We need a small FPV quadcopter for indoor flying halls. The halls own the machines, hire them out by the session and pay for every repair, so what a crash costs matters more than looks. Make it a 2-inch machine, 300 a year. Ready to fly I want 85 g. With propellers on, it has to drop into the halls' foam trays: 165 x 165 mm and 45 mm deep. Plan on 11.1 V and 24 W average, with six minutes a pack. Full throttle should lift at least five times its weight. The courses are tight, so it needs at least twice the turning moment about the vertical that propeller drag alone gives. Pilots set the camera by hand, from 15 degrees down to 30 up.

The halls have drawers full of spares, and it must take them: motors with four M2 threads on a 9 mm circle, three-blade propellers 53 mm across for a 1.5 mm shaft, video transmitters with M2 holes on a 25.5 mm square, 14 mm cameras with M2 side threads, and packs with XT30 plugs. A fall of 1.5 m onto a hall floor may break propellers and nothing else. Their staff should swap a motor, a camera or a video transmitter in ten minutes without a soldering iron.

I'd like to build it for about 190 euros without the pack, so no big tooling bills. We have a lathe, two small mills, a laser cutter, a few printers and an electronics bench. Nearby there are firms for sheet metal, mouldings, castings, printed nylon, rubber, composites and circuit boards, and the hobby wholesalers deliver in days.

## Design

**What the halls ask in numbers**

The parts I have to buy come to about 67 g with the pack, and the made pieces to about 27 g, so I calculate with 95 g, or 0.93 N. That is already over the 85 g wanted, and leaves only 95 - 67 - 27 = 1 g for the leads and the flight board's components, which have still to be weighed.

- Flight: 1.5 N from each propeller at full throttle, an estimate to be tested.
- Fall: 1.5 m with an assumed 5 mm of give is 1500 / 5 = 300 times gravity. A front motor with propeller and screws (5.7 g) then pulls with 17 N, a rear one (6.0 g) with 18 N, the 24 g pack with 71 N.

**Turning hard and staying flat**

1. *The two rear rotors lean outward by 20 degrees.* With four parallel shafts, only propeller drag turns the craft: 7.4 mN m / 1.5 N = 4.9 mN m per newton of thrust change. A leaning rotor also pushes sideways, 44 mm behind the centre of thrust: sin 20° x 44 = 15 mN m per newton. The directions of rotation are chosen so that both add. Over four rotors that is (4 x 4.9 + 2 x 15) / (4 x 4.9) = 2.5 times drag alone. The price is 6% of the rear lift (cos 20° = 0.94).

2. *The front motors hang under a top plate; the rear ones stand on the body.* The video transmitter needs a plate over the flight board anyway, so that plate also carries the front motors. Standing on top of it, they would make the craft 18.7 + 16.5 + 13.2 = 48.4 mm high, too much for the tray. Hanging, they leave it at 38 mm. Their tips turn about 4 mm above the deck, close to lens height, so the camera sees the discs nearly edge-on.

**Long arms in front, short ones behind**

3. *The top plate is 2 mm FR4.* The front motors sit 46.5 mm off the centreline. Printed nylon arms of the same section would bend about twelve times as far (1.7 against 20 GPa). Carbon plate is stiffer, but it shields the radios and costs more. FR4 comes from the circuit-board supplier, routed and coloured. Two bars, 4.5 and 4.4 mm wide, run to each motor pad with a window between them to save mass. If one bar carried full thrust alone, it would see 1.5 x 46.5 / (4.4 x 2² / 6) = 24 MPa. The fall gives 270 MPa by the same rule, under the roughly 400 MPa that FR4 bears in bending, but near enough to need a drop test. That is for a flat landing. On one front motor, the arm must stop much of the craft, with up to 0.93 x 300 = 280 N, where one bar bears 17 x 400 / 270 = 25 N: as drawn, it breaks.

4. *The lower body is one piece of PA12, printed from powder.* It combines the deck, leaning motor pads, camera cage, antenna sockets, wire clips and battery bay. A mould would need slides for the undercuts, which 300 a year can't repay. The floor is 3.7 mm thick, the rear pads 2.8 mm.

5. *Screws on nylon have 5 mm washers.* An M2 screw at 0.08 N m pulls with about 200 N. Under the washer that is 13 MPa; under a bare 3.5 mm head it would be 39 MPa, and the nylon would creep.

6. *Three turned aluminium posts and two forks join the levels.* The plate's front edge slides into a fork in each camera cheek, with 0.25 mm of play above and below. This saves screws at the nose. The posts are 14.5 mm long: the tallest parts on the flight board end 8.3 mm over the deck, and the transmitter's screws come down to 8.5 mm.

**Lift from the motors in the drawer**

7. *All four rotors use a stock 1202.5 motor, 8000 rpm/V, with the propeller directly on its shaft.*

| | Needed | Available |
|---|---|---|
| Hover, about 21,000 rpm | 1.2 mN m | 3 mN m lasting |
| Full throttle, 52,000 rpm | 7.4 mN m | 8 mN m peak |
| Propeller grip, rear rotors | 1.5 N pulling off | 29 N |
| Propeller grip, turning | 7.4 mN m | 21 mN m |

There is no reducer. Two 2 x 4 x 2 mm ball bearings carry each shaft. The controller holds the speed to 52,000 rpm. Since full throttle takes more than the lasting torque, it also cuts the throttle back after 5 seconds. The peak torque is only 8 / 7.4 = 1.08 times an estimate, so the propeller's torque must be measured, and the speed limit lowered if it is higher.

**A camera that is set by hand**

8. *A printed cradle widens the 14 mm camera to 19.5 mm, between cheeks 20 mm apart.* Two M2 screws go through cheeks and cradle into the camera's own threads, form the pivot and hold the angle by friction. Drawn tight, at 200 N (5), they would have to be eased with a key for each change. So a curved spring washer under each head does the pressing, chosen for 15 N at its set height of 0.5 mm. With a friction of 0.3, about 2 mm from the pivot and on both faces of two cheeks, that holds up to 4 x 0.3 x 15 x 2 = 36 mN m. A finger under the hood, 5.7 mm ahead of the pivot, turns it with 36 / 5.7 = 6 N. At rest the 3 g camera loads the pivot with less than 0.2 mN m, in the fall with about 10 N x 3 mm = 30 mN m. But the cheeks must first bend in by (20 - 19.5) / 2 = 0.25 mm to touch the cradle. If 15 N can't do that, only the washers rub: 2 x 0.3 x 15 x 2 = 18 mN m, or 3 N at the finger, and the fall shifts the camera. A saddle on each cheek stops the tilt at 20 degrees down and 35 up.

**Power, leads and radios**

9. *The pack is 300 mAh, strapped under the belly.* Six minutes at 24 W take 2.4 Wh of its 3.3 Wh. A 450 mAh pack would add about 12 g. At 95C it gives 28 A, and the controller limits the draw to 26 A. The XT30 plug sits on a key under the left wing and is tied there, so that unplugging pulls on the body and not on the solder. A 150 µF capacitor stands at the plug.

10. *The flight board is turned by 45 degrees.* Each edge then faces one motor and carries its latching plug. It is 35 mm square, stands on silicone grommets and contains all four motor drives. The signal plugs all differ, and no other plug enters the signal socket that carries the pack's voltage.

11. *Wires follow the arms.* The front motors' wires are taped under the outer bars, and the rear ones lie in clips. The camera lead hangs in a slack loop for the tilt.

12. *The transmitter cools through a 14 mm hole in the plate; whether that carries off its 2.5 W, also at rest, has to be worked out.* A nylon ring round the hole stands 2.5 mm high, above the 1.1 mm screw heads, and takes the scrapes. The plate's two strap slots stay unused.

**Making**

- Top plate: FR4, routed on the board line, then countersunk.
- Lower body, ring, cradle: PA12 powder prints, dyed.
- Posts: turned from 5 mm aluminium rod, tapped at both ends, anodised.
- Flight board: from the board supplier.
- Antenna bushes: cut from silicone tube. Battery pads: cut from adhesive rubber sheet.
- Bought: motors, propellers, camera, transmitter, receiver, antennas, connectors, pack, strap, and screws, all M2.

**Assembly**

1. Solder the power lead, with plug and capacitor, into the flight board.
2. Build the top: ring, transmitter, front motors, tape.
3. Put inserts, rear motors, posts, antennas and receiver into the body.
4. Screw in the flight board, tie down the power plug, and plug in the rear motors and receiver.
5. Slide the top forward into the forks and set three screws.
6. Fit the camera and turn its screws until the spring washers are flush with the cheeks, then plug in the front motors, transmitter, camera and antenna.
7. Push on the propellers, stick on the pads, and strap in the pack.

For service, the whole top comes off after three screws and five plugs.

**Check against the brief**

- Tray 165 x 165 x 45 mm: met as drawn, 139 x 146 x 38 mm over the turning propellers. With the guards below, the fit must be checked again.
- 85 g: missed, about 95 g. Will the buyer accept that, plus the guards and fuse below? Lift, flying time and the arms' load in the fall must then be recalculated.
- Six minutes at 24 W and 11.1 V: met by calculation, with 72% of the pack; average draw to be tested.
- Five times its weight: 5.8 / 0.93 = 6.2 by calculation, for 5 seconds at a time; thrust to be tested.
- Twice the turning moment of drag: 2.5 times by calculation; to be tested.
- Camera 15 down to 30 up: range met, 20 down to 35 up, and set by hand with 3 to 6 N by calculation (8). Whether a hard hit shifts it is to be tested, and so are the spring washers' force and whether it closes the cheeks on the cradle. If not, the cradle must be wider.
- The halls' spares: met for the screw patterns, the propeller shaft and the XT30 plug; missed for packs wider than 20 mm. The bay must take the widest pack in the halls' drawers, and the buyer has to tell us its size. The XT30 plug's seat is only 11.5 - 11 = 0.5 mm from the strap, so it must move outward for that. We also need to know the drawers' motors and transmitters: the lift counts on 8000 rpm/V, and a transmitter has 1.5 mm of room above its board and 12 - 8.3 = 3.7 mm below. The leads of spare motors, cameras and transmitters need this craft's plugs, and the transmitters its camera and antenna sockets. Our bench fits these to the halls' stock, and to later spares before they go into the drawers.
- Fall of 1.5 m: missed as drawn, because the pack lands first with nothing under it, and a landing on one motor breaks a front arm (3). The guards below have to be worked out, and so have the front arms, the nylon under the rear motors (18 N each) and the strap's bar (71 N); the fall is then to be tested.
- Swaps without soldering: met for motor, camera and transmitter, if the spares already have those plugs and sockets. Ten minutes: to be tested; a front motor also needs new tape.
- 190 euros: not costed; parts and hours must be priced before release. Routed FR4, prints without tooling, stock motors and one screw thread serve it.

Weak spots I accept, except where a change is named:

- The pack is also the landing skid. It takes the knocks, and at 20 mm wide it lets the craft tip onto its propellers. A stiff guard under it, with feet set wider apart and an open tail end to let the pack out, must meet the floor instead. The tray leaves 45 - 38 = 7 mm, from which a thicker pack and the rings round the leaning rear propellers also take their share.
- Upside down, the rear blade tips touch the floor slightly before the ring does.
- The propellers have no guards and reach 11 mm ahead of the nose. Each needs a printed ring round it; the tray leaves (165 - 146) / 2 = 9.5 mm a side. By the sum in 3, a front arm bears only 5.7 x 400 / 270 - 5.7 = 2.7 g more at its end in the fall, so a heavier ring needs wider bars. The ring must also pass a blow on its rim to the body, past the arm. The lost thrust, the camera's view and a fall onto the ring's rim are to be tested.
- There is no fuse; only the controller limits the current. The plus lead needs one at the XT30 plug that bears 26 A for 5 seconds and opens on a short; its rating is to be worked out.
- The receiver is glued in, and a battery pad covers the tail post's screw.

None of the changes named here and in the check is in the model that follows yet, and it can't be released without them.

design.py (build123d, millimetres) builds the pieces and their assembly, and ends with product, the parts list, where each made piece names the folder of its shop programs. Part 1 of 2:

FILE: design.py
"""2-inch V-tail FPV quadcopter. x points to the nose, y to the craft's left, z up."""
import math

from build123d import *


# ---- Levels. The body's sizes count from its deck. ----
BATTERY, BATTERY_R = (45, 20, 13), 2  # 3S 300 mAh pack
BATTERY_X = -16  # brings the centre of mass within 3 of the centre of thrust
STRAP_W, STRAP_T, STRAP_X = 8, 1, -8
ARCH_Y, ARCH_TOP, ARCH_R, STRAP_BAR_TOP, STRAP_BAR_T = 11.4, -1.1, 4, -2.7, 1.6  # the strap is pushed through this arch from below, over a bar
GRIP, GRIP_T, GRIP_XS = 10, 1, (-26, 2)  # rubber pads over the battery; the rear one also covers the tail post's screw
FLOOR_T, WING_T, TAIL_T, KEEL = 3.7, 1.9, 3.7, 6.9
DECK = STRAP_T + BATTERY[2] + GRIP_T + FLOOR_T
POST_D, POST_L, POST_THREAD, POST_EDGE = 3.5, 14.5, 4.5, 0.3
FOOT_D, FOOT_T = 5, 0.6  # spreads a post's clamp over the nylon
POSTS = [(0, 23.6), (0, -23.6), (-24.2, 0)]
PLATE_T = 2
UNDER = POST_L  # the plate's underside
TOP = UNDER + PLATE_T

# ---- Screws ----
M2, M2_PITCH, M2_CORE, M2_CLEAR, M2_LOOSE = 2, 0.4, 1.6, 2.2, 2.4
BUTTON_D, BUTTON_H, SUNK_D = 3.5, 1.1, 3.8
WASHER_D, WASHER_T, HEAD_ROOM = 5, 0.3, 5.4  # heads that bear on nylon have a captive washer: 0.08 N m gives 200 N, and 13 MPa under it
INSERT_D, INSERT_L = 3, 3

# ---- Rotor places ----
FRONT = (32.5, 46.5)
REAR, REAR_LEAN, REAR_SWEEP = (-53.8, 29.3, -0.4), 20, 24  # the rear shafts lean outward
FRONT_BLADE, REAR_BLADE = 7, 67
MOTOR_PCD, PAD_W, PAD_BORE, PAD_R, REAR_PAD_T = 9, 11, 4.8, 1.8, 2.8  # motor face: 4 x M2 on a 9 circle

# ---- Top plate ----
DIAMOND = 29  # half diagonal of the centre
STACK = 25.5  # standard 25.5 x 25.5 M2 board pattern
STACK_R = round(STACK / math.sqrt(2), 2)
TAB_Y, TAIL_TIP, TAIL_NECK = 26.2, (-28, 3), -19
OUTER_BAR, OUTER_BAR_W, OUTER_BAR_SET = 40, 4.4, 0.65  # sweep from y, width, and how far behind the pad's tip its edge starts
FRONT_BAR, FRONT_BAR_W, FRONT_BAR_X = 14, 4.5, 24.3
WINDOW_Y, WINDOW_END, WINDOW_R, NOSE_R = 16.5, 67.6, 0.9, 35
VENT_D = 14
SLOT_Y, SLOT_L, SLOT_W, SLOT_RELIEF = 19.2, 10.5, 2, 1.6
BEZEL_D, BEZEL_TOP_D, BEZEL_BORE, BEZEL_H = 28.2, 22.5, 17.2, 2.5
PEG_X, PEG_D, PEG_L, PEG_HOLE = 11.3, 2, 1.5, 2.3  # locate the bezel

# ---- Lower body: outlines of its left half ----
CHEEK_IN, CHEEK_OUT, BAY_Y = 10, 13, 10.3
HULL = [(22.3, 0), (22.3, 4), (20.3, 8), (17.5, CHEEK_OUT), (-3.6, CHEEK_OUT), (-40, 26.5), (-47, 26.5), (-48.5, 21), (-48, 12), (-48, 0)]
BELLY = [(-13, -KEEL), (-25, -5.4), (-37, -TAIL_T)]
WING_DIAMOND, WING_Y = 28.6, 26.4
TAIL_WINDOW = [(-43.7, 5.4, 2), (-35, 6, 12), (-26, 9.2, 10), (-20.6, 16, 0.6), (-31, 21, 20), (-43.7, 22.8, 3.2)]  # x, y, radius
HORN_RAMP = [(-36, 0), (-26, 2.3), (-19.8, 6)]
HORN_FOOT = [(-19.3, 3), (-17.4, 0.8), (-14.3, 0)]
HORN_PLAN = [(-36, 3), (-30, 3), (-19.8, 12), (-14, 12), (-14, 16.8), (-36, 25)]
HORN_NOTCH = [(-22.4, 20.6), (-19.8, 16), (-12.4, 16), (-12.4, 20.6)]
HORN_FACETS = [(-36, 25.2, -0.4), (-28.9, 22.5, -0.9), (-22.6, 20.2, -4), (-20.6, 17.2, 5.6)]  # three on the flank, and the crest
ARM = [(-38.6, 25.9), (-42, 28.3), (-47.2, 32.1), (-51.7, 22.6), (-48.4, 20.4), (-45.5, 18.5)]
ARM_RAMP = [(-47.8, 21.5, 2.4), (-40.6, 26.8, 0.5), (-44.6, 20.8, 0)]
FORK_PLAY = 0.25  # over and under the plate
CHEEK = [(14, -KEEL, 0), (41, -KEEL, 5), (47.8, 11.9, 1), (42.2, 14, 1.5), (39.4, 13.1, 0), (38.4, 15.4, 1.2), (29, 17.9, 6), (24, 17.9, 1.5),
         (22.2, TOP + FORK_PLAY, 0), (27.9, TOP + FORK_PLAY, 0), (27.9, UNDER - FORK_PLAY, 0), (25.3, UNDER - FORK_PLAY, 0), (26.3, 12, 1), (30.5, 10.2, 4), (33.4, 6, 3),
         (28, -1, 1), (20, -1, 0), (17, 0, 0), (14, 0, 0)]  # x, z, radius; the fork takes the plate's front edge
CHEEK_POCKET = [(27.8, -6.05, 1.2), (40.4, -6.05, 4), (45.3, 7.6, 0.3), (39, 2.8, 15), (30.3, -2.3, 3)]
CHEEK_POCKET_FLOOR = [(30, -6.05, 1), (40.4, -6.05, 4), (44.4, 5.2, 0.3), (39, 1.3, 15), (31.8, -2.9, 2.5)]
CHEEK_POCKET_DEPTH, CHEEK_INNER_DEPTH = 1.5, 0.6
CHEEK_SLOT = [(31.4, -6.05, 0.5), (38, -6.05, 2), (40, -3.4, 0.4), (33, -3.4, 1.5)]
BRIDGE = [(x, 17.9 - 2.5 * (x - 29) / 9.4) for x in (30.8, 36.8)] + [(36.3, 14.4), (30.2, 15.6)]  # flush with the cheeks' top
GUSSET_Y, GUSSET_L, GUSSET_T = 4.5, 7.3, 3
ANTENNA_X, ANTENNA_Z, ANTENNA_D, ANTENNA_YS, WHIP_D, WHIP_END = -51.6, -2, 3, (-16, 13), 1, -21.3
SOCKET_Y, SOCKET_W, SOCKET_L, SOCKET_R, EAR_TOP, EAR_BOTTOM = 6.8, 6.4, 7.6, 2.8, 0.5, -TAIL_T
BUSH_D, BUSH_BORE, BUSH_L = 6.5, 2.5, 5.5  # stock silicone tube
CHANNEL_D, CHANNEL_MOUTH = 3.3, 2.6  # the antenna snaps through the mouth
EAR = [(-46.5, 0), (-46.5, 13), (-56, 13, 4), (-56, 4.2, 3), (-52.3, 0)]
BOSS_D, BOSS_H = 6, 2.3  # carry the flight board
RECEIVER, RECEIVER_X, RECEIVER_SINK = (10, 10, 2.2), 7.5, 2.4
ROD_X, ROD_Z, ROD_D, ROD_YS = -0.8, -4.1, 1.1, (-34.4, -8)  # the receiver's antenna
XT30_W, XT30_H, XT30_L, XT30_PITCH, XT30_CUP_D, XT30_CUP_L, XT30_GRIP, XT30_NOSE = 10.2, 5.2, 10.8, 5, 2.2, 3, 7, 5  # XT30 plug
XT30_GROOVE_X, XT30_GROOVE_W, XT30_GROOVE_DEPTH = 4, 3, 0.5  # the finger groove in each of its wide faces
XT30_AT, HOLDER_XS, HOLDER_WALL, HOLDER_PLAY = (-3, 18, -9.7), (0.6, 8), 1.2, 0.2  # under the left wing, mouth to the tail
TIE_W, TIE_T, TIE_BAR_T = 2.5, 1, 1.5  # the cable tie that draws the plug onto the holder's key
CAN_D, CAN_L, CAN_WIRE, CAN_GAP, CAN_DROP = 6.3, 11, 0.6, 1.5, 1.5  # the capacitor
SHRINK_T, SHRINK_LAP, SHRINK_W, SHRINK_H = 0.3, 2, 7.4, 7.4  # the sleeve over both poles
LEAD_NOTCH = [(6.2, 13.2, 1), (10.4, 13.2, 1), (10.4, 22, 0), (8, 22, 0), (3.6, 17.4, 1), (3.6, 15.4, 1)]  # the power leads slip in from the wing's edge
CLIP_AT, CLIP_SWEEP, CLIP_BORE, CLIP_WALL, CLIP_L, CLIP_MOUTH = (-33, 19.9, -3.6), 14, 2.4, 0.9, 3, 0.8  # holds a rear motor's wires

# ---- Camera: a runs along the lens, w is up; both count from the pivot, which is the axis of its side threads ----
PIVOT, CAMERA_DIP, CAMERA_RANGE = (38.7, 5.7), 20, 55
PIVOT_SPRING_H = 0.5  # set height of the curved spring washer under each pivot screw's head: 15 N, so that a finger can turn the camera
PIVOT_SINK = PIVOT_SPRING_H  # seat of that washer in the cheek; even drawn tight, the screw stays clear of its thread's floor
CAMERA_W, CAMERA_H, CAMERA_RISE, CAMERA_THREAD = 14, 12, -2.6, 3  # 14 mm nano camera with M2 side threads
CAMERA_BACK, CAMERA_NECK, CAMERA_FRONT = -3.9, 3.5, 5.7
CAMERA_PLAY, CRADLE_PLAY, CRADLE_LEAD = 0.15, 0.25, 0.3  # a side; the pivot screws draw both together only as far as their springs' 15 N bends the nylon
CRADLE_Y, CRADLE_R, CRADLE_FLOOR_T = CHEEK_IN - CRADLE_PLAY, 2.9, 1.3
# A saddle on each cheek lines the cradle up with the screws, and stops the tilt between the cradle's arm and its ear
SADDLE_ANGLES, SADDLE_R, SADDLE_T, EAR_R, EAR_ANGLE = (228, 260), 5.2, 1.5, 4.5, 25

# ---- Electronics ----
VTX_W, VTX_T, SPACER_D, SPACER_L = 30.4, 1, 4.4, 1.5
VTX_SOCKET_Y, MMCX_Y, MMCX_D, MMCX_NOSE_D, MMCX_NOSE_L, MMCX_L = 5.5, 4.5, 3.2, 2.4, 2.5, 5  # its sockets for camera and antenna (MMCX)
BOARD_W, BOARD_T, BOARD_CORNER, BOARD_R, BOARD_HOLE, BOARD_TURN = 35, 1.6, 5, 3, 3, 45
GROMMET_D, GROMMET_LIP = 4.5, 1.5
BOARD_Z = BOSS_H + GROMMET_LIP
# Every socket opens sideways at an edge of the board: (turn of that edge, place along it, on top)
MOTOR_SOCKETS = [(90, -4.2, False), (0, -4.2, False), (180, -4.2, False), (270, 4.2, False)]
RECEIVER_SOCKET, VIDEO_SOCKET, USB_SOCKET = (0, 5.9, False), (180, 5.4, True), (0, 5.9, True)
BATTERY_HOLES, BATTERY_HOLE_D = [(15.3, 3.9), (15.3, 8.1)], 1.9  # minus and plus
# Width, depth and height of a socket, how far its mouth lies inside the edge, its side wall, how deep the plug enters and how far it stands out
PICO_LOCK, PICO_LOCK_PITCH = (10, 7.7, 2, 0.3, 0.8, 5.5, 1.5), 2  # Molex Pico-Lock 2.0, three poles
# No two signal plugs are alike. The pack's voltage is on the narrowest JST socket, which none of the other plugs can enter.
JST_SH = {poles: (poles + 2, 4.3, 2.9, 0.5, 0.5, 3, 2) for poles in (3, 4, 5)}  # JST SH 1.0, by its number of poles
VIDEO_SH, RECEIVER_SH, USB_SH = JST_SH[3], JST_SH[4], JST_SH[5]
PICO_BLADE = (5.5, 4.2, 3.4, 0, 0.6, 3, 1.2)  # Molex PicoBlade 1.25, three poles, for the camera
PHASE_D, POWER_D, SIGNAL_D, COAX_D = 0.9, 1.8, 1, 0.8  # 26 AWG, 18 AWG, three or four cores of 32 AWG, micro coax
TAPE_YS, TAPE_L, TAPE_T = (27, 37), 10, 0.15  # the front motors' wires are bound to the outer bars between these

# ---- Motor, size 1202.5, nine teeth and twelve magnets: a catalogue unit that comes assembled, balanced and tested. z counts from its mounting face. ----
BASE_T, LOBE_D, BASE_HUB_D, LOBE_FILLET = 2.2, 3.8, 7.4, 1  # the M2 screws end 0.9 under the coils
TUBE_D, TUBE_STEP_D, TUBE_BORE, TUBE_TOP = 5.6, 6.4, 3.4, 6
BEARING_D, BEARING_W, BEARING_ZS, RING_D = 4, 2, (0.2, 3.2), 2.8  # 672ZZ, 2 x 4 x 2
SHIM_T, COLLAR_T = 0.2, 0.4  # the cap seats on the shaft's collar, and a chosen shim sets the end play
STATOR_D, STATOR_Z, STATOR_H, TEETH, COIL_RISE = 12, 3.5, 2.5, 9, 0.6
MAGNETS, MAGNET_BORE, MAGNET_ARC, COMB_H = 12, 12.4, 24, 0.8  # teeth on the cap space the magnets
BELL_D, FLUX_BORE, FLUX_Z, FLUX_H = 16, 14.6, 3.4, 3.6
MOTOR_H, CAP_FLAT_D, CAP_RIM, CAP_ROOF, CAP_HUB_D, CAP_ROOM_D = 8.2, 8, 7.3, 6.9, 3.6, 13.2
COLLAR_Z, CAP_SEAT, SPIGOT_Z = BEARING_ZS[1] + BEARING_W, FLUX_Z + FLUX_H, STATOR_Z + STATOR_H
CAP_HUB_Z = COLLAR_Z + COLLAR_T
GLUE_GAP, BASE_LEAD, SHAFT_LEAD = 0.04, 0.3, 0.3
CAP_SPOKES, CAP_SPOKE_W, CAP_WINDOW_RS, CAP_WINDOW_CORNER = 5, 1.6, (3.9, 6.5), 0.7
CAP_HOLE_D, CAP_HOLE_PCD = 1.2, 5.4
SHAFT_D, SHAFT_START, SHAFT_END, SHAFT_SHOULDER, PROP_SHAFT_D = 2, -1.2, 13.2, 8, 1.5  # 1.5 mm propeller shaft
GROOVE_D, GROOVE_Z, GROOVE_W, CLIP_T = 1.5, -0.45, 0.45, 0.4  # DIN 6799 1.5

# ---- Propeller: a stock 2-inch three-blade of polycarbonate, 53 across, for the plain 1.5 mm shaft ----
HUB_D, HUB_H, HUB_DRAFT, BLADES = 5.9, 4.8, 1, 3
HUB_BORE, HUB_LAND, HUB_MOUTH = 1.49, 3, 1.7  # the land grips with 10 MPa: 29 N to push on or pull off, 21 mN m to turn
BLADE_CAMBER, BLADE_EDGE = 0.02, 0.12  # the trailing edge's thickness
AEROFOIL = [(0.35, 0.7), (0.7, 1), (0.92, 0.7)]  # share of the chord from the trailing edge, share of the thickness
BLADE = [  # radius; leading edge y, z; trailing edge y, z; thickness
    (1.2, 1.4, 4.2, -1.5, 0.7, 1.5), (3.2, 1.9, 4.4, -3.1, 0.4, 1.3), (5.7, 2.3, 4.4, -4.7, 0.4, 1), (9, 2.8, 4.3, -5.2, 0.4, 0.8),
    (13, 3, 4, -4.5, 0.5, 0.7), (17, 2.9, 3.6, -3.7, 1, 0.6), (21, 2.7, 3.2, -2.8, 1.6, 0.5), (24, 2.5, 3, -2, 2.1, 0.4),
    (25.7, 2.3, 3, -1.4, 2.3, 0.35), (26.4, 1.7, 2.9, -0.7, 2.5, 0.3)]


def sin(degrees):
    return math.sin(math.radians(degrees))


def cos(degrees):
    return math.cos(math.radians(degrees))


def tan(degrees):
    return math.tan(math.radians(degrees))


def rounded(corners):
    """A face through (x, y) or (x, y, radius) corners."""
    with BuildSketch(mode=Mode.PRIVATE) as face:
        with BuildLine():
            Polyline(*[c[:2] for c in corners], close=True)
        make_face()
        for x, y, *radius in corners:
            if radius and radius[0]:
                fillet(face.vertices().sort_by_distance((x, y, 0))[0], radius[0])
    return face.sketch


def both_sides(half):
    """The corners of a left half, and after them those of the right."""
    return half + [(x, -y, *rest) for x, y, *rest in reversed(half) if y]


def turned(profile):
    """Revolves (radius, z) corners about z, in the piece that is being built."""
    with BuildSketch(Plane.XZ) as section:
        add(rounded(profile))
    revolve(section.sketch, Axis.Z)


def polar(radius, degrees):
    return radius * cos(degrees), radius * sin(degrees)


def sector(inner, outer, start, end):
    """A face between two radii and two angles."""
    with BuildSketch(mode=Mode.PRIVATE) as face:
        with BuildLine():
            for radius in (inner, outer):
                CenterArc((0, 0), radius, start, end - start)
            for angle in (start, end):
                Line(polar(inner, angle), polar(outer, angle))
        make_face()
    return face.sketch


def across(y):
    """A plane at y whose sketch has the craft's x and z, and which extrudes toward -y."""
    return Plane.XZ.offset(-y)


REAR_PAD = Pos(*REAR) * Rot(-REAR_LEAN, 0, 0)
TILT = Pos(PIVOT[0], 0, PIVOT[1]) * Rot(0, CAMERA_DIP, 0)
XT30 = Pos(*XT30_AT) * Rot(0, 0, 180)
STACK_HOLES = [(i * STACK / 2, j * STACK / 2) for i in (1, -1) for j in (1, -1)]
BOARD_SCREWS = [(STACK_R, 0), (0, STACK_R), (-STACK_R, 0), (0, -STACK_R)]
MOTOR_HOLES = [(MOTOR_PCD / 2 * cos(a), MOTOR_PCD / 2 * sin(a)) for a in range(0, 360, 90)]


def outer_edge(y):
    """x of the left outer bar's rear edge."""
    return FRONT[0] - OUTER_BAR_SET - (FRONT[1] + PAD_W / math.sqrt(2) - y) * tan(OUTER_BAR)


def plate_outline():
    """Corners of the top plate's rim."""
    (x, y), tip = FRONT, PAD_W / math.sqrt(2)
    root = (y - x + FRONT_BAR_X - tip) / (1 - tan(FRONT_BAR))
    shoulder, corner = outer_edge(TAB_Y), OUTER_BAR_SET / (1 + tan(OUTER_BAR))
    half = [(FRONT_BAR_X, 0, NOSE_R), (FRONT_BAR_X + root * tan(FRONT_BAR), root, 4), (x + tip, y, PAD_R), (x - corner, y + tip + corner, PAD_R),
            (shoulder, TAB_Y, 6), (TAB_Y - DIAMOND, TAB_Y, 2), (TAIL_NECK, DIAMOND + TAIL_NECK, 8), (*TAIL_TIP, 1)]
    return both_sides(half)


def plate_window():
    """Corners of the window between the left arm's two bars."""
    front, front_slope = FRONT_BAR_X - FRONT_BAR_W / cos(FRONT_BAR), tan(FRONT_BAR)
    outer, outer_slope = outer_edge(0) + OUTER_BAR_W / cos(OUTER_BAR), tan(OUTER_BAR)

    def meets(start, slope, total):
        at = (total - start) / (1 + slope)
        return total - at, at, WINDOW_R

    return [meets(front, front_slope, DIAMOND), meets(front, front_slope, WINDOW_END), meets(outer, outer_slope, WINDOW_END),
            (outer + WINDOW_Y * outer_slope, WINDOW_Y, WINDOW_R), (DIAMOND - WINDOW_Y, WINDOW_Y, 1.5)]


def slot_reliefs():
    """Centres of the corner reliefs of the left strap slot."""
    inset = SLOT_RELIEF / 2 * cos(45)
    return [(i * (SLOT_L / 2 - inset), SLOT_Y + j * (SLOT_W / 2 - inset)) for i in (1, -1) for j in (1, -1)]


def make_top_plate():
    with BuildPart() as plate:
        with BuildSketch() as cutouts:
            add(rounded(plate_window()))
            with Locations((0, SLOT_Y)):
                Rectangle(SLOT_L - SLOT_RELIEF * cos(45), SLOT_W)
            with Locations(*slot_reliefs()):
                Circle(SLOT_RELIEF / 2)
            with Locations(FRONT):
                Circle(PAD_BORE / 2)
                with Locations(*MOTOR_HOLES):
                    Circle(M2_CLEAR / 2)
            mirror(about=Plane.XZ)
            Circle(VENT_D / 2)
            with Locations(*POSTS, (STACK_R, 0), (-STACK_R, 0)):
                Circle(M2_CLEAR / 2)
            with Locations((PEG_X, 0), (-PEG_X, 0)):
                Circle(PEG_HOLE / 2)
        extrude(rounded(plate_outline()), PLATE_T, dir=(0, 0, 1))
        extrude(cutouts.sketch, PLATE_T, dir=(0, 0, 1), mode=Mode.SUBTRACT)
        with Locations(*[(x, y, PLATE_T) for x, y in STACK_HOLES]):
            CounterSinkHole(M2_CLEAR / 2, SUNK_D / 2, counter_sink_angle=90)
    return plate.part


def make_bezel():
    with BuildPart() as bezel:
        turned([(BEZEL_BORE / 2, 0), (BEZEL_D / 2, 0), (BEZEL_D / 2, 0.3), (BEZEL_TOP_D / 2, BEZEL_H), (BEZEL_BORE / 2, BEZEL_H)])
        with Locations((PEG_X, 0), (-PEG_X, 0)):
            Cylinder(PEG_D / 2, PEG_L, align=(Align.CENTER, Align.CENTER, Align.MAX))
        chamfer(bezel.edges().group_by(Axis.Z)[0], 0.3)
    return bezel.part


def horn():
    """The left side bar's ramp, which rises to a crest beside the flight board."""
    with BuildPart(mode=Mode.PRIVATE) as part:
        with BuildSketch(across(0)):
            with BuildLine():
                ThreePointArc(*HORN_RAMP)
                Line(HORN_RAMP[-1], HORN_FOOT[0])
                ThreePointArc(*HORN_FOOT)
                Polyline(HORN_FOOT[-1], (HORN_FOOT[-1][0], -1), (HORN_RAMP[0][0], -1), HORN_RAMP[0])
            make_face()
        extrude(amount=WING_Y, dir=(0, 1, 0))
        extrude(rounded(HORN_PLAN), TOP, both=True, mode=Mode.INTERSECT)
    return part.part


def rear_arm():
    """The left arm with its leaning motor pad."""
    pad = Plane(REAR_PAD)
    a, b, c = map(Vector, ARM_RAMP)
    with BuildPart(mode=Mode.PRIVATE) as part:
        extrude(rounded(ARM), TAIL_T, both=True)
        split(bisect_by=pad, keep=Keep.BOTTOM)
        split(bisect_by=Plane(a, z_dir=(c - a).cross(b - a)), keep=Keep.BOTTOM)
        with BuildSketch(pad):
            RectangleRounded(PAD_W + 1, PAD_W, PAD_R, rotation=-REAR_SWEEP)
        extrude(amount=-REAR_PAD_T)
    return part.part


def cheek():
    """The left camera cheek with its pockets, its half of the bridge, its gusset and the cradle's saddle."""
    lean = Plane((BRIDGE[1][0], 0, BRIDGE[1][1]), x_dir=(0, 1, 0), z_dir=(cos(CAMERA_DIP), 0, -sin(CAMERA_DIP)))
    with BuildPart(mode=Mode.PRIVATE) as part:
        extrude(across(CHEEK_IN) * rounded(CHEEK), CHEEK_OUT - CHEEK_IN, dir=(0, 1, 0))
        loft([across(CHEEK_OUT) * rounded(CHEEK_POCKET), across(CHEEK_OUT - CHEEK_POCKET_DEPTH) * rounded(CHEEK_POCKET_FLOOR)], mode=Mode.SUBTRACT)
        extrude(across(CHEEK_IN) * rounded(CHEEK_POCKET_FLOOR), CHEEK_INNER_DEPTH, dir=(0, 1, 0), mode=Mode.SUBTRACT)
        extrude(across(CHEEK_IN) * rounded(CHEEK_SLOT), CHEEK_OUT - CHEEK_IN, dir=(0, 1, 0), mode=Mode.SUBTRACT)
        extrude(across(0) * rounded(BRIDGE), CHEEK_IN, dir=(0, 1, 0))
        extrude(lean * rounded([(GUSSET_Y, -0.6), (GUSSET_Y, -1.2), (CHEEK_IN, -GUSSET_L), (CHEEK_IN, -0.6)]), GUSSET_T, dir=-lean.z_dir)
        extrude(TILT * (across(CHEEK_IN + CHEEK_INNER_DEPTH) * sector(CRADLE_R + CRADLE_PLAY, SADDLE_R, *SADDLE_ANGLES)), SADDLE_T + CHEEK_INNER_DEPTH, dir=(0, -1, 0))
        with Locations(Plane((PIVOT[0], CHEEK_OUT, PIVOT[1]), z_dir=(0, 1, 0))):
            CounterBoreHole(M2_LOOSE / 2, HEAD_ROOM / 2, PIVOT_SINK, CHEEK_OUT - CHEEK_IN)
    return part.part


def strap_line():
    """Corners of the strap's inner face, across the craft: over its bar, down at 45 degrees, and round the pack."""
    side, top = BATTERY[1] / 2, -FLOOR_T - GRIP_T
    shoulder = top - BATTERY_R * (2 - math.sqrt(2))
    half = [(side + shoulder - STRAP_BAR_TOP, STRAP_BAR_TOP, STRAP_BAR_T / 2), (side, shoulder, BATTERY_R), (side, top - BATTERY[2], BATTERY_R)]
    return half + [(-y, z, radius) for y, z, radius in reversed(half)]


def plug_holder():
    """Seat of the power plug, in the plug's coordinates: a key lies in its groove, and two walls flank it."""
    start, end = HOLDER_XS
    face, side, wing = XT30_H / 2, XT30_W / 2 + HOLDER_PLAY, -WING_T - XT30_AT[2]
    outer, roof = side + HOLDER_WALL, face + SHRINK_T + HOLDER_PLAY
    seat, walls = SHRINK_LAP + HOLDER_PLAY, XT30_GROOVE_X + XT30_GROOVE_W / 2
    with BuildPart(mode=Mode.PRIVATE) as part:
        extrude(Plane.YZ.offset(start) * rounded([(-outer, roof), (outer, roof), (outer, wing), (0.5, wing), (-outer, face + TIE_BAR_T)]), end - start, dir=(1, 0, 0))
        with BuildSketch(Plane.YZ.offset(seat)):
            with Locations((0, face)):
                Rectangle(2 * outer, roof - face, align=(Align.CENTER, Align.MIN))
        extrude(amount=end - seat)
        with BuildSketch(Plane.YZ.offset(walls)):
            for s in (1, -1):
                add(rounded([(s * side, face), (s * side, -1), (s * (side + 0.4), -1.4), (s * outer, -1.4), (s * outer, face)]))
        extrude(amount=end - walls)
        with Locations((XT30_GROOVE_X, 0, face)):
            Box(XT30_GROOVE_W - 2 * HOLDER_PLAY, XT30_W, XT30_GROOVE_DEPTH, align=(Align.CENTER, Align.CENTER, Align.MAX))
    return part.part


def make_lower_body():
    low = (Align.CENTER, Align.CENTER, Align.MIN)
    high = (Align.CENTER, Align.CENTER, Align.MAX)
    pad, (first, second, third, crest) = Plane(REAR_PAD), HORN_FACETS
    with BuildPart() as body:
        # Hull, with a belly that rises to the tail, and the wing that carries a side post
        extrude(rounded(HULL), KEEL, dir=(0, 0, -1))
        extrude(across(0) * rounded([*BELLY, (REAR[0], -TAIL_T), (REAR[0], -KEEL)]), FRONT[1], dir=(0, 1, 0), mode=Mode.SUBTRACT)
        tab = WING_DIAMOND - WING_Y
        extrude(rounded([(WING_DIAMOND - CHEEK_OUT, CHEEK_OUT), (tab, WING_Y, 1.5), (-tab, WING_Y, 1.5), (CHEEK_OUT - WING_DIAMOND, CHEEK_OUT)]), WING_T, dir=(0, 0, -1))
        add(horn())
        extrude(Pos(0, 0, -WING_T) * rounded(HORN_NOTCH), TOP, dir=(0, 0, 1), mode=Mode.SUBTRACT)
        for facet in ((first, second, crest), (second, third, crest)):
            extrude(Face(Wire.make_polygon(facet)), KEEL, dir=(0, 1, 0), mode=Mode.SUBTRACT)
        add(rear_arm())
        extrude(rounded(TAIL_WINDOW), TOP, both=True, mode=Mode.SUBTRACT)
        # Battery bay between two rails
        with Locations((0, 0, -FLOOR_T)):
            Box(4 * DIAMOND, 2 * BAY_Y, KEEL, align=high, mode=Mode.SUBTRACT)
        add(cheek())
        # Tail socket, and the antenna's channel, open below
        extrude(Pos(0, 0, EAR_BOTTOM) * rounded(EAR), EAR_TOP - EAR_BOTTOM, dir=(0, 0, 1))
        extrude(across(0) * rounded([(EAR[0][0] - 2, EAR_TOP), (EAR[0][0], 0), (EAR[0][0], EAR_TOP)]), EAR[1][1], dir=(0, 1, 0), mode=Mode.SUBTRACT)
        with BuildSketch():
            with Locations((ANTENNA_X, SOCKET_Y)):
                RectangleRounded(SOCKET_W, SOCKET_L, SOCKET_R)
        extrude(amount=KEEL, both=True, mode=Mode.SUBTRACT)
        with BuildSketch(across(0)):
            with Locations((ANTENNA_X, ANTENNA_Z)):
                Circle(CHANNEL_D / 2)
                Rectangle(CHANNEL_MOUTH, TAIL_T, align=(Align.CENTER, Align.MAX))
        extrude(amount=-ANTENNA_YS[0], dir=(0, 1, 0), mode=Mode.SUBTRACT)
        # Motor face, with room for the screw heads
        with Locations(pad):
            Cylinder(PAD_BORE / 2, 2 * KEEL, mode=Mode.SUBTRACT)
            with PolarLocations(MOTOR_PCD / 2, 4, 45 - REAR_SWEEP):
                Cylinder(M2_LOOSE / 2, 2 * KEEL, mode=Mode.SUBTRACT)
                with Locations((0, 0, -REAR_PAD_T)):
                    Cylinder(HEAD_ROOM / 2, KEEL, align=high, mode=Mode.SUBTRACT)
        # Clip for the rear motor's wires, which are pressed in from below one by one
        with BuildSketch(Plane(CLIP_AT, x_dir=(sin(CLIP_SWEEP), cos(CLIP_SWEEP), 0), z_dir=(cos(CLIP_SWEEP), -sin(CLIP_SWEEP), 0))):
            Circle(CLIP_BORE / 2 + CLIP_WALL)
            Rectangle(CLIP_BORE / 2 + CLIP_WALL, CLIP_BORE / 2 + CLIP_WALL, align=Align.MIN)
            Circle(CLIP_BORE / 2, mode=Mode.SUBTRACT)
            Rectangle(CLIP_MOUTH, CLIP_BORE, align=(Align.CENTER, Align.MAX), mode=Mode.SUBTRACT)
        extrude(amount=CLIP_L / 2, both=True)
        mirror(about=Plane.XZ)
        # Arch and bar for the strap
        with BuildSketch(Plane.YZ.offset(STRAP_X)):
            add(rounded([(ARCH_Y, ARCH_TOP, ARCH_R), (ARCH_Y, -KEEL), (-ARCH_Y, -KEEL), (-ARCH_Y, ARCH_TOP, ARCH_R)]))
        extrude(amount=STRAP_W / 2 + 0.4, both=True, mode=Mode.SUBTRACT)
        with BuildSketch(Plane.YZ.offset(STRAP_X)):
            with Locations((0, STRAP_BAR_TOP - STRAP_BAR_T / 2)):
                SlotCenterToCenter(2 * strap_line()[0][0] - STRAP_BAR_T * tan(22.5), STRAP_BAR_T)
        extrude(amount=STRAP_W / 2 + 0.9, both=True)
        # Bosses for the flight board's inserts
        with Locations(*BOARD_SCREWS):
            Cylinder(BOSS_D / 2, BOSS_H, align=low)
            Cylinder(M2_LOOSE / 2, 2 * KEEL, mode=Mode.SUBTRACT)
            with Locations((0, 0, BOSS_H)):
                Cylinder(INSERT_D / 2, INSERT_L, align=high, mode=Mode.SUBTRACT)
        # Seats of the three posts
        with Locations(*POSTS):
            Cylinder(FOOT_D / 2 + 0.2, BOSS_H, align=low, mode=Mode.SUBTRACT)
            Cylinder(M2_LOOSE / 2, 2 * KEEL, mode=Mode.SUBTRACT)
        with Locations((*POSTS[2], -WING_T)):
            Cylinder(HEAD_ROOM / 2, KEEL, align=high, mode=Mode.SUBTRACT)
        # Receiver's pocket, and the way of its antenna through floor and rail, open below
        with Locations((RECEIVER_X, 0, 0)):
            Box(RECEIVER[0] + 0.6, RECEIVER[1] + 0.6, RECEIVER_SINK, align=high, mode=Mode.SUBTRACT)
        with Locations((ROD_X, ROD_YS[1] + 3, 0)):
            Box(3, 8, 2 * KEEL, mode=Mode.SUBTRACT)
        with BuildSketch(across(ROD_YS[1])):
            with Locations((ROD_X, ROD_Z - KEEL / 2 - 0.1)):
                SlotCenterToCenter(KEEL, ROD_D + 0.3, rotation=90)
        extrude(amount=CHEEK_OUT, mode=Mode.SUBTRACT)
        # Holder of the power plug, the way of its cable tie, and the notch for its leads
        add(XT30 * plug_holder())
        with BuildSketch(Plane(XT30 * Plane.YZ.offset(XT30_GROOVE_X).location)):
            with Locations((0, XT30_H / 2 + TIE_BAR_T)):
                with Locations((0, TIE_T + 0.4)):
                    Rectangle(2 * (XT30_AT[1] - ARCH_Y + 0.5), XT30_H, align=(Align.CENTER, Align.MAX))
                RectangleRounded(XT30_W, 2 * XT30_H, 0.6, align=(Align.CENTER, Align.MAX), mode=Mode.SUBTRACT)
        extrude(amount=XT30_GROOVE_W / 2, both=True, mode=Mode.SUBTRACT)
        extrude(rounded(LEAD_NOTCH), KEEL, dir=(0, 0, -1), mode=Mode.SUBTRACT)
    return body.part


def make_standoff():
    r, edge = POST_D / 2, POST_EDGE
    with BuildPart() as post:
        turned([(M2 / 2, 0), (FOOT_D / 2, 0), (FOOT_D / 2, FOOT_T), (r, FOOT_T, 0.2), (r, POST_L - edge), (r - edge, POST_L), (M2 / 2, POST_L),
                (M2 / 2, POST_L - POST_THREAD), (M2_CORE / 2, POST_L - POST_THREAD), (M2_CORE / 2, POST_THREAD), (M2 / 2, POST_THREAD)])
    return post.part


def make_camera_cradle():
    """A U that widens the 14 mm camera to the room between the cheeks; the pivot screws pass through it. x is a, z is w."""
    floor, inner = CAMERA_RISE - CAMERA_H / 2 - CAMERA_PLAY, CAMERA_W / 2 + CAMERA_PLAY
    ear, heel = SADDLE_ANGLES[0] - CAMERA_RANGE, polar(SADDLE_R + 1, SADDLE_ANGLES[1])
    with BuildPart() as cradle:
        with BuildSketch(across(0)):
            Circle(CRADLE_R)
            add(rounded([(0, 0), heel, (-CRADLE_R, floor, 1), (-CRADLE_R, floor - CRADLE_FLOOR_T, 0.8), (CRADLE_R, floor - CRADLE_FLOOR_T, 1.2), (CRADLE_R, 0)]))
            add(sector(M2_LOOSE / 2, EAR_R, ear - EAR_ANGLE, ear))
        extrude(amount=CRADLE_Y, both=True)
        chamfer([edge for face in cradle.faces().filter_by(Plane.XZ) for edge in face.edges()], CRADLE_LEAD)
        with BuildSketch(Plane.YZ):
            half = [(inner, floor, 1.8), (inner, CRADLE_R - 1), (inner + CRADLE_LEAD, CRADLE_R), (inner + CRADLE_LEAD, EAR_R)]
            add(rounded(half + [(-y, *rest) for y, *rest in reversed(half)]))
        extrude(amount=CAMERA_H, both=True, mode=Mode.SUBTRACT)
        with Locations(across(0)):
            Cylinder(M2_LOOSE / 2, 2 * CRADLE_Y, mode=Mode.SUBTRACT)
    return cradle.part


def board_outline():
    half = BOARD_W / 2
    straight = half - BOARD_CORNER
    return rounded(both_sides([(half, straight, BOARD_R), (straight, half, BOARD_R), (-straight, half, BOARD_R), (-half, straight, BOARD_R)]))


def make_flight_board():
    with BuildPart() as board:
        with BuildSketch():
            add(board_outline())
            with Locations(*STACK_HOLES):
                Circle(BOARD_HOLE / 2, mode=Mode.SUBTRACT)
            with Locations(*BATTERY_HOLES):
                Circle(BATTERY_HOLE_D / 2, mode=Mode.SUBTRACT)
        extrude(amount=BOARD_T)
    return board.part


def make_grip_pad():
    with BuildPart() as pad:
        with BuildSketch():
            RectangleRounded(GRIP, GRIP, 2)
        extrude(amount=GRIP_T)
    return pad.part


def make_antenna_bush():
    """A length of soft tube: it is tight on the antenna, and tight in its socket."""
    with BuildPart() as bush:
        with BuildSketch():
            Circle(BUSH_D / 2)
            Circle(BUSH_BORE / 2, mode=Mode.SUBTRACT)
        extrude(amount=BUSH_L / 2, both=True)
    return bush.part


# ---- Bought parts ----
def base_outline():
    with BuildSketch(mode=Mode.PRIVATE) as cross:
        Circle(BASE_HUB_D / 2)
        with Locations(*MOTOR_HOLES):
            Circle(LOBE_D / 2)
        fillet([v for v in cross.vertices() if abs(Vector(v).length - BASE_HUB_D / 2) < 0.01], LOBE_FILLET)
    return cross.sketch


def make_motor_base():
    seat, lead = BEARING_D / 2, BASE_LEAD
    lower, upper = BEARING_ZS[0] + BEARING_W, BEARING_ZS[1]
    with BuildPart() as base:
        extrude(base_outline(), BASE_T, dir=(0, 0, 1))
        turned([(0, BASE_T), (TUBE_STEP_D / 2, BASE_T), (TUBE_STEP_D / 2, STATOR_Z), (TUBE_D / 2, STATOR_Z), (TUBE_D / 2, TUBE_TOP - lead), (TUBE_D / 2 - lead, TUBE_TOP), (0, TUBE_TOP)])
        with BuildSketch(Plane.XZ):
            add(rounded([(0, 0), (seat + lead, 0), (seat, lead), (seat, lower), (TUBE_BORE / 2, lower), (TUBE_BORE / 2, upper),
                         (seat, upper), (seat, TUBE_TOP - lead), (seat + lead, TUBE_TOP), (0, TUBE_TOP)]))
        revolve(axis=Axis.Z, mode=Mode.SUBTRACT)
        with Locations(*MOTOR_HOLES):
            Hole(M2 / 2)
    return base.part


def make_bell_cap():
    bore, spigot, pitch = SHAFT_D / 2, FLUX_BORE / 2, 360 / MAGNETS
    inner, outer = CAP_WINDOW_RS
    with BuildPart() as cap:
        turned([(bore, CAP_HUB_Z), (CAP_HUB_D / 2, CAP_HUB_Z), (CAP_HUB_D / 2, CAP_ROOF), (CAP_ROOM_D / 2, CAP_ROOF), (CAP_ROOM_D / 2, SPIGOT_Z),
                (spigot, SPIGOT_Z), (spigot, CAP_SEAT), (BELL_D / 2, CAP_SEAT), (BELL_D / 2, CAP_RIM), (CAP_FLAT_D / 2, MOTOR_H), (bore, MOTOR_H)])
        with BuildSketch(Plane.XY.offset(SPIGOT_Z)):
            with PolarLocations(0, MAGNETS):
                add(sector(CAP_ROOM_D / 2 + 0.1, spigot - 0.1, MAGNET_ARC + 0.5, pitch - 0.5))
        extrude(amount=-COMB_H)
        with BuildSketch() as windows:
            Circle(outer)
            Circle(inner, mode=Mode.SUBTRACT)
            with PolarLocations(outer, CAP_SPOKES):
                Rectangle(outer, CAP_SPOKE_W, mode=Mode.SUBTRACT)
            fillet(windows.vertices(), CAP_WINDOW_CORNER)
            with PolarLocations(CAP_HOLE_PCD / 2, 4, 45):
                Circle(CAP_HOLE_D / 2)
        extrude(amount=MOTOR_H, mode=Mode.SUBTRACT)
    return cap.part


def make_flux_ring():
    with BuildPart() as ring:
        with BuildSketch(Plane.XY.offset(FLUX_Z)):
            Circle(BELL_D / 2)
            Circle(FLUX_BORE / 2, mode=Mode.SUBTRACT)
        extrude(amount=FLUX_H)
    return ring.part


def make_motor_shaft():
    r, collar, tip, lead = SHAFT_D / 2, RING_D / 2, PROP_SHAFT_D / 2, SHAFT_LEAD
    with BuildPart() as shaft:
        turned([(0, SHAFT_START), (r - lead, SHAFT_START), (r, SHAFT_START + lead), (r, GROOVE_Z), (GROOVE_D / 2, GROOVE_Z), (GROOVE_D / 2, GROOVE_Z + GROOVE_W),
                (r, GROOVE_Z + GROOVE_W), (r, COLLAR_Z), (collar, COLLAR_Z), (collar, CAP_HUB_Z), (r, CAP_HUB_Z), (r, SHAFT_SHOULDER),
                (tip, SHAFT_SHOULDER), (tip, SHAFT_END - lead), (tip - lead, SHAFT_END), (0, SHAFT_END)])
    return shaft.part


def blade_line(row, share):
    """A point of a blade section's mean line; share runs from 0 at the trailing edge to 1 at the leading edge."""
    r, lead_y, lead_z, trail_y, trail_z, _ = row
    chord = lead_y - trail_y
    return Vector(r, trail_y + chord * share, trail_z + (lead_z - trail_z) * share + 4 * BLADE_CAMBER * chord * share * (1 - share))


def blade_section(row):
    """An aerofoil with a round nose and a thin trailing edge."""
    along = (blade_line(row, 1) - blade_line(row, 0)).normalized()
    up = Vector(0, -along.Z, along.Y)
    back, face = ([blade_line(row, 0) + up * side * BLADE_EDGE / 2, *(blade_line(row, share) + up * side * thick * row[-1] / 2 for share, thick in AEROFOIL)] for side in (1, -1))
    return Face(Wire([Edge.make_spline([*back, blade_line(row, 1), *face[::-1]]), Edge.make_line(face[0], back[0])]))


def make_propeller_ccw():
    """Turns counter-clockwise seen from above, and blows down. The bore is alike from both ends, for upright and hanging motors."""
    bore, mouth, top, relief = HUB_BORE / 2, HUB_MOUTH / 2, HUB_D / 2 - HUB_H * tan(HUB_DRAFT), (HUB_H - HUB_LAND) / 2
    with BuildPart() as propeller:
        turned([(0, 0), (HUB_D / 2, 0), (top, HUB_H), (0, HUB_H)])
        blade = loft([blade_section(row) for row in BLADE], mode=Mode.PRIVATE)
        with PolarLocations(0, BLADES):
            add(blade)
        with BuildSketch(Plane.XZ):
            add(rounded([(0, 0), (mouth, 0), (bore, relief), (bore, HUB_H - relief), (mouth, HUB_H), (0, HUB_H)]))
        revolve(axis=Axis.Z, mode=Mode.SUBTRACT)
    return propeller.part


def make_propeller_cw():
    other_hand = make_propeller_ccw()
    with BuildPart() as propeller:
        add(mirror(other_hand, Plane.XZ, mode=Mode.PRIVATE))
    return propeller.part


def band(corners, thickness, width):
    """A closed band that lies round (y, z, radius) corners, in the piece that is being built."""
    with BuildSketch(Plane.YZ) as section:
        inside = add(rounded(corners))
        offset(amount=thickness)
        add(inside, mode=Mode.SUBTRACT)
    extrude(section.sketch, width / 2, both=True)


def make_wire_tape():
    """Wound round a bar and the three wires under it, along x; the bar's underside is z = 0."""
    bar, wires, low = OUTER_BAR_W / 2, 1.5 * PHASE_D + 0.2, -PHASE_D - 0.1
    with BuildPart() as tape:
        band([(bar, PLATE_T), (-bar, PLATE_T), (-bar, 0), (-wires, low), (wires, low), (bar, 0)], TAPE_T, TAPE_L)
    return tape.part


def make_cable_tie():
    """Round the power plug's groove and the holder's bar, with its head outboard."""
    side, low, high = XT30_W / 2, XT30_GROOVE_DEPTH - XT30_H / 2, XT30_H / 2 + TIE_BAR_T
    with BuildPart() as tie:
        band([(side, high, 0.6), (-side, high, 0.6), (-side, low), (side, low)], TIE_T, TIE_W)
        with Locations((0, -side - TIE_T, 0)):
            Box(TIE_W + 0.3, 2, 3.4, align=(Align.CENTER, Align.MAX, Align.CENTER))
    return tie.part


def make_shrink_sleeve():
    """From the plug's body to the capacitor's can, over both solder cups, the capacitor's leads and the ends of the power leads."""
    can, rise = -XT30_CUP_L - CAN_GAP, SHRINK_H / 2 - CAN_D / 2 - CAN_DROP
    rows = [(SHRINK_LAP, 0, XT30_W, XT30_H, 0.6), (0, 0, XT30_W, XT30_H, 0.6), (can, rise, SHRINK_W, SHRINK_H, 1.4), (can - SHRINK_LAP, rise, SHRINK_W, SHRINK_H, 1.4)]
    with BuildPart() as tube:
        for wall, mode in ((SHRINK_T, Mode.ADD), (0, Mode.SUBTRACT)):
            for x, z, w, h, r in rows:
                with BuildSketch(Plane.YZ.offset(x) * Pos(0, z)):
                    RectangleRounded(w + 2 * wall, h + 2 * wall, r + wall)
            loft(ruled=True, mode=mode)
    return tube.part


def plug_nose(kind, grip=0.0):
    """The keyed section of a small plug: two corners are cut off."""
    width, _, height, _, wall, *_ = kind
    side, low, high = width / 2 - wall + grip, 0.3 - grip, height - 0.3 + grip
    return across(0) * rounded([(-side, low), (side, low), (side, high - 0.4), (side - 0.4, high), (0.4 - side, high), (-side, high - 0.4)])


def make_socket(kind):
    """It stands on z = 0, and opens toward -y."""
    width, depth, height, _, _, enters, _ = kind
    with BuildPart() as socket:
        Box(width, depth, height, align=(Align.CENTER, Align.MIN, Align.MIN))
        extrude(plug_nose(kind), enters, dir=(0, 1, 0), mode=Mode.SUBTRACT)
    return socket.part


def make_plug(kind):
    width, _, height, _, _, enters, stands = kind
    with BuildPart() as plug:
        extrude(plug_nose(kind, 0.01), enters, dir=(0, 1, 0))
        with Locations((0, 0, height / 2)):
            Box(width - 0.6, stands, height - 0.3, align=(Align.CENTER, Align.MAX, Align.CENTER))
    return plug.part


def make_antenna_plug():
    """MMCX; its nose points toward -z."""
    nose = MMCX_NOSE_D / 2 + 0.01
    with BuildPart() as plug:
        turned([(0, -MMCX_NOSE_L), (nose, -MMCX_NOSE_L, 0.3), (nose, 0), (MMCX_D / 2, 0), (MMCX_D / 2, MMCX_L / 2), (COAX_D, MMCX_L / 2), (COAX_D, MMCX_L), (0, MMCX_L)])
    return plug.part


def sleeve(bore, outside, length):
    with BuildPart() as part:
        turned([(bore / 2, 0), (outside / 2, 0), (outside / 2, length), (bore / 2, length)])
    return part.part


def make_bearing(outer):
    """One ring of a shielded bearing."""
    play, middle = 0.05 * outer, BEARING_W / 2
    edge, race = BEARING_D / 2 if outer else SHAFT_D / 2, RING_D / 2 + play
    with BuildPart() as ring:
        turned([(edge, 0), (race, 0), (race, middle - 0.3 - play), (race + 0.3, middle - 0.3 - play), (race + 0.3, middle + 0.3 + play),
                (race, middle + 0.3 + play), (race, BEARING_W), (edge, BEARING_W)])
    return ring.part


def make_button_screw(length, washer=0):
    """washer: the thickness of its captive washer, whose underside is z = 0."""
    top, rim, tip = washer + BUTTON_H, washer + 0.25, washer - length
    with BuildPart() as screw:
        with BuildSketch(Plane.XZ):
            with BuildLine():
                Polyline((1, top), (0, top), (0, tip), (M2_CORE / 2, tip), (M2 / 2, tip + 0.2), (M2 / 2, washer), (BUTTON_D / 2, washer), (BUTTON_D / 2, rim))
                RadiusArc((BUTTON_D / 2, rim), (1, top), -1.5)
            make_face()
        revolve(axis=Axis.Z)
        if washer:
            Cylinder(WASHER_D / 2, washer, align=(Align.CENTER, Align.CENTER, Align.MIN))
        with BuildSketch(Plane.XY.offset(top)):
            RegularPolygon(1.3 / 2, 6, major_radius=False)
        extrude(amount=-0.9, mode=Mode.SUBTRACT)
    return screw.part


def make_sunk_screw(length):
    with BuildPart() as screw:
        turned([(0, 0), (SUNK_D / 2, 0), (M2 / 2, (M2 - SUNK_D) / 2), (M2 / 2, 0.2 - length), (M2_CORE / 2, -length), (0, -length)])
        for plane in (Plane.XZ, Plane.YZ):
            extrude(plane * rounded([(-1.2, 0), (1.2, 0), (0.3, -1.1), (-0.3, -1.1)]), 0.25, both=True, mode=Mode.SUBTRACT)
    return screw.part


def make_nut():
    with BuildPart() as nut:
        with BuildSketch():
            RegularPolygon(2, 6, major_radius=False)
            Circle(M2 / 2, mode=Mode.SUBTRACT)
        extrude(amount=1.6)
    return nut.part


def make_insert():
    with BuildPart() as insert:
        turned([(M2 / 2, 0), (INSERT_D / 2, 0), (INSERT_D / 2, -INSERT_L), (M2 / 2, -INSERT_L)])
    return insert.part


def make_clip():
    with BuildPart() as clip:
        with BuildSketch():
            Circle(2)
            Circle(GROOVE_D / 2, mode=Mode.SUBTRACT)
            Polygon((0, -0.6), (0.5, -0.6), (2, -1.1), (2, 1.1), (0.5, 0.6), (0, 0.6), align=None, mode=Mode.SUBTRACT)
        extrude(amount=CLIP_T)
    return clip.part


def stator_sketch():
    with BuildSketch(mode=Mode.PRIVATE) as core:
        Circle(STATOR_D / 2)
        Circle(STATOR_D / 2 - 0.45, mode=Mode.SUBTRACT)
        with PolarLocations(STATOR_D / 2, TEETH, 180 / TEETH):
            Rectangle(2, 0.8, mode=Mode.SUBTRACT)
        with PolarLocations(4.4, TEETH):
            Rectangle(2.6, 1)
        Circle(3.45)
        Circle((TUBE_D + GLUE_GAP) / 2, mode=Mode.SUBTRACT)
    return core.sketch


def make_stator_core():
    with BuildPart() as core:
        extrude(Pos(0, 0, STATOR_Z) * stator_sketch(), STATOR_H, dir=(0, 0, 1))
    return core.part


def make_stator_winding():
    """Nine coils, and the wires that link them under the stack."""
    with BuildPart() as winding:
        with BuildSketch(Plane.YZ.offset(3.55)):
            with Locations((0, STATOR_Z + STATOR_H / 2)):
                RectangleRounded(2.3, STATOR_H + 2 * COIL_RISE, 0.9)
                Rectangle(1, STATOR_H, mode=Mode.SUBTRACT)
        coil = extrude(amount=1.8, mode=Mode.PRIVATE)
        turned([(3.7, STATOR_Z - 0.5), (4.2, STATOR_Z - 0.5), (4.2, STATOR_Z - 0.1), (3.7, STATOR_Z - 0.1)])
        with PolarLocations(0, TEETH):
            add(coil)
    return winding.part


def make_magnet():
    outside = (FLUX_BORE - GLUE_GAP) / 2
    with BuildPart() as magnet:
        with BuildSketch(Plane.XZ):
            add(rounded([(MAGNET_BORE / 2, STATOR_Z), (outside, STATOR_Z), (outside, SPIGOT_Z), (MAGNET_BORE / 2, SPIGOT_Z)]))
        revolve(axis=Axis.Z, revolution_arc=MAGNET_ARC)
    return magnet.part


def make_grommet():
    r, waist, h = GROMMET_D / 2, BOARD_HOLE / 2, GROMMET_LIP
    with BuildPart() as grommet:
        turned([(M2 / 2, -h), (r, -h, 0.4), (r, 0), (waist, 0), (waist, BOARD_T), (r, BOARD_T), (r, BOARD_T + h, 0.4), (M2 / 2, BOARD_T + h)])
    return grommet.part


VTX_SOCKET = Pos(VTX_W / 2, VTX_SOCKET_Y, -VTX_T) * Rot(0, 0, 90) * Rot(0, 180, 0)
VTX_JACK = Pos(-VTX_W / 2, MMCX_Y, -VTX_T - MMCX_D / 2) * Rot(0, -90, 0)


def make_video_transmitter():
    """Board with a shield on each face, the camera's socket under its front edge and the antenna's under its rear edge; z = 0 is the board's top."""
    with BuildPart() as unit:
        with BuildSketch():
            RectangleRounded(VTX_W, VTX_W, 1.5)
            with Locations(*STACK_HOLES):
                Circle(M2_CLEAR / 2, mode=Mode.SUBTRACT)
        extrude(amount=-VTX_T)
        with BuildSketch(Plane.XY.offset(-VTX_T - 1.8)):
            RectangleRounded(17.5, 28, 1)
            RectangleRounded(23, 17.5, 1)
        extrude(amount=VTX_T + 1.8 + SPACER_L - 0.3)
        add(VTX_SOCKET * make_socket(PICO_BLADE))
        with Locations(VTX_JACK):
            Box(MMCX_D, MMCX_D, MMCX_L, align=(Align.CENTER, Align.CENTER, Align.MAX))
            Hole(MMCX_NOSE_D / 2, MMCX_NOSE_L)
    return unit.part


def make_camera():
    """x is a, z is w."""
    def plane(a):
        return Plane.YZ.offset(a) * Pos(0, CAMERA_RISE)

    with BuildPart() as camera:
        with BuildSketch(plane(CAMERA_BACK)):
            RectangleRounded(CAMERA_W, CAMERA_H, 2)
        extrude(amount=CAMERA_NECK - CAMERA_BACK)
        with BuildSketch(plane(CAMERA_NECK)):
            RectangleRounded(CAMERA_W - 2, CAMERA_H - 2, 3)
        with BuildSketch(plane(CAMERA_FRONT - 1)):
            RectangleRounded(CAMERA_W + 0.5, CAMERA_H, 1.5)
        hood = loft()
        extrude(hood.faces().sort_by(Axis.X)[-1], 1)
        with BuildSketch(plane(CAMERA_FRONT)):
            RectangleRounded(CAMERA_W - 1, CAMERA_H - 1.5, 2)
        with BuildSketch(plane(CAMERA_FRONT - 1)):
            RectangleRounded(9, 9, 4.2)
        loft(mode=Mode.SUBTRACT)
        for side in (1, -1):
            with Locations(Plane((0, side * CAMERA_W / 2, 0), z_dir=(0, side, 0))):
                Hole(M2 / 2, CAMERA_THREAD)
    return camera.part

def make_camera_lens():
    with BuildPart() as lens:
        with BuildSketch(Plane.XZ):
            with BuildLine():
                Polyline((0, 1.1), (0, 0), (3.8, 0), (3.8, 0.4), (3, 0.4))
                RadiusArc((3, 0.4), (0, 1.1), -6.8)
            make_face()
        revolve(axis=Axis.Z)
    return lens.part


def make_camera_board():
    with BuildPart() as board:
        with BuildSketch(Plane.YZ.offset(CAMERA_BACK) * Pos(0, CAMERA_RISE)):
            RectangleRounded(10.5, 10.5, 0.5)
        extrude(amount=-0.6)
        with BuildSketch(Plane.YZ.offset(CAMERA_BACK - 0.6) * Pos(0, CAMERA_RISE)):
            RectangleRounded(12, CAMERA_H, 0.6)
        extrude(amount=-0.9)
    return board.part


def make_video_antenna():
    """Sleeve and whip, along z."""
    start, end = ANTENNA_YS
    with BuildPart() as antenna:
        turned([(0, WHIP_END), (WHIP_D / 2, WHIP_END), (WHIP_D / 2, start), (ANTENNA_D / 2, start, 0.5), (ANTENNA_D / 2, end, 0.5), (0, end)])
    return antenna.part


def make_receiver():
    with BuildPart() as unit:
        Box(*RECEIVER[:2], 0.8, align=(Align.CENTER, Align.CENTER, Align.MIN))
        with Locations((2.3, 0), (-2.3, 2)):
            Box(4, 4, RECEIVER[2], align=(Align.CENTER, Align.CENTER, Align.MIN))
    return unit.part


def make_receiver_antenna():
    with BuildPart() as rod:
        turned([(0, ROD_YS[0]), (ROD_D / 2, ROD_YS[0], 0.3), (ROD_D / 2, ROD_YS[1]), (0, ROD_YS[1])])
    return rod.part


def make_battery():
    with BuildPart() as pack:
        Box(*BATTERY)
        fillet(pack.edges(), BATTERY_R)
    return pack.part


def make_battery_strap():
    with BuildPart() as strap:
        band(strap_line(), STRAP_T, STRAP_W)
    return strap.part


def xt30_face(inset=0.0):
    """The plug's keyed section: two corners are cut off."""
    w, h = XT30_W / 2 - inset, XT30_H / 2 - inset
    return rounded([(-w, -h, 0.6), (w - 1.3, -h), (w, 1.3 - h), (w, h - 1.3), (w - 1.3, h), (-w, h, 0.6)])


def make_power_plug():
    """XT30 with pins; its mouth opens toward +x."""
    with BuildPart() as plug:
        extrude(Plane.YZ * xt30_face(), XT30_L, dir=(1, 0, 0))
        extrude(Plane.YZ.offset(XT30_L) * xt30_face(0.6), XT30_NOSE, dir=(-1, 0, 0), mode=Mode.SUBTRACT)
        with BuildSketch(Plane.YZ):
            with GridLocations(XT30_PITCH, 0, 2, 1):
                Circle(XT30_CUP_D / 2)
        extrude(amount=-XT30_CUP_L)
        with Locations((XT30_GROOVE_X, 0, XT30_H / 2), (XT30_GROOVE_X, 0, -XT30_H / 2)):
            Box(XT30_GROOVE_W, XT30_W, 2 * XT30_GROOVE_DEPTH, mode=Mode.SUBTRACT)
    return plug.part


def make_battery_plug():
    """XT30 with sockets; its nose points toward -x."""
    with BuildPart() as plug:
        extrude(Plane.YZ * xt30_face(), XT30_GRIP, dir=(1, 0, 0))
        extrude(Plane.YZ * xt30_face(0.58), XT30_NOSE, dir=(-1, 0, 0))
    return plug.part


def make_capacitor():
    """Its leads run along +x, between the plug's solder cups."""
    with BuildPart() as can:
        with BuildSketch(Plane.YZ):
            with Locations((0, -CAN_DROP)):
                Circle(CAN_D / 2)
        extrude(amount=-CAN_L)
        fillet(can.edges().filter_by(GeomType.CIRCLE), 0.5)
        with BuildSketch(Plane.YZ):
            with GridLocations(XT30_PITCH - XT30_CUP_D - CAN_WIRE, 0, 2, 1):
                Circle(CAN_WIRE / 2)
        extrude(amount=3.5)
    return can.part


# ---- Places in the craft ----
BODY = Pos(0, 0, DECK)
BOARD = BODY * Pos(0, 0, BOARD_Z) * Rot(0, 0, BOARD_TURN)
CAMERA, POWER = BODY * TILT, BODY * XT30
VTX_Z = UNDER - SPACER_L
VTX = BODY * Pos(0, 0, VTX_Z)
SIDES = (1, -1)
ROTORS = ["front left", "front right", "rear left", "rear right"]
FRONT_MOTORS = [BODY * Pos(FRONT[0], s * FRONT[1], UNDER) * Rot(180, 0, 0) for s in SIDES]
REAR_PADS = [BODY * Pos(REAR[0], s * REAR[1], REAR[2]) * Rot(-s * REAR_LEAN, 0, 0) for s in SIDES]
REAR_MOTORS = [pad * Rot(0, 0, s * (45 - REAR_SWEEP)) for pad, s in zip(REAR_PADS, SIDES)]
MOTORS = FRONT_MOTORS + REAR_MOTORS
FRONT_PROPS = [motor * Pos(0, 0, MOTOR_H + HUB_H) * Rot(180, 0, 0) * Rot(0, 0, -s * FRONT_BLADE) for motor, s in zip(FRONT_MOTORS, SIDES)]
REAR_PROPS = [pad * Pos(0, 0, MOTOR_H) * Rot(0, 0, s * REAR_BLADE) for pad, s in zip(REAR_PADS, SIDES)]
FLIP = Rot(180, 0, 0)
OUTWARD = [Rot(-s * 90, 0, 0) for s in SIDES]  # z toward the left, toward the right
TAPE_ENDS = [Vector(outer_edge(y) + OUTER_BAR_W / 2 / cos(OUTER_BAR), y, UNDER) for y in TAPE_YS]
TAPE = (TAPE_ENDS[0] + TAPE_ENDS[1]) / 2


def at_edge(kind, turn, along, on_top):
    """Where the mouth of a socket stands on the flight board."""
    return BOARD * Rot(0, 0, turn) * Pos(along, kind[3] - BOARD_W / 2, BOARD_T * on_top) * Rot(0, 0 if on_top else 180, 0)


MOTOR_MOUTHS = [at_edge(PICO_LOCK, *socket) for socket in MOTOR_SOCKETS]
RECEIVER_MOUTH, VIDEO_MOUTH, USB_MOUTH = at_edge(RECEIVER_SH, *RECEIVER_SOCKET), at_edge(VIDEO_SH, *VIDEO_SOCKET), at_edge(USB_SH, *USB_SOCKET)
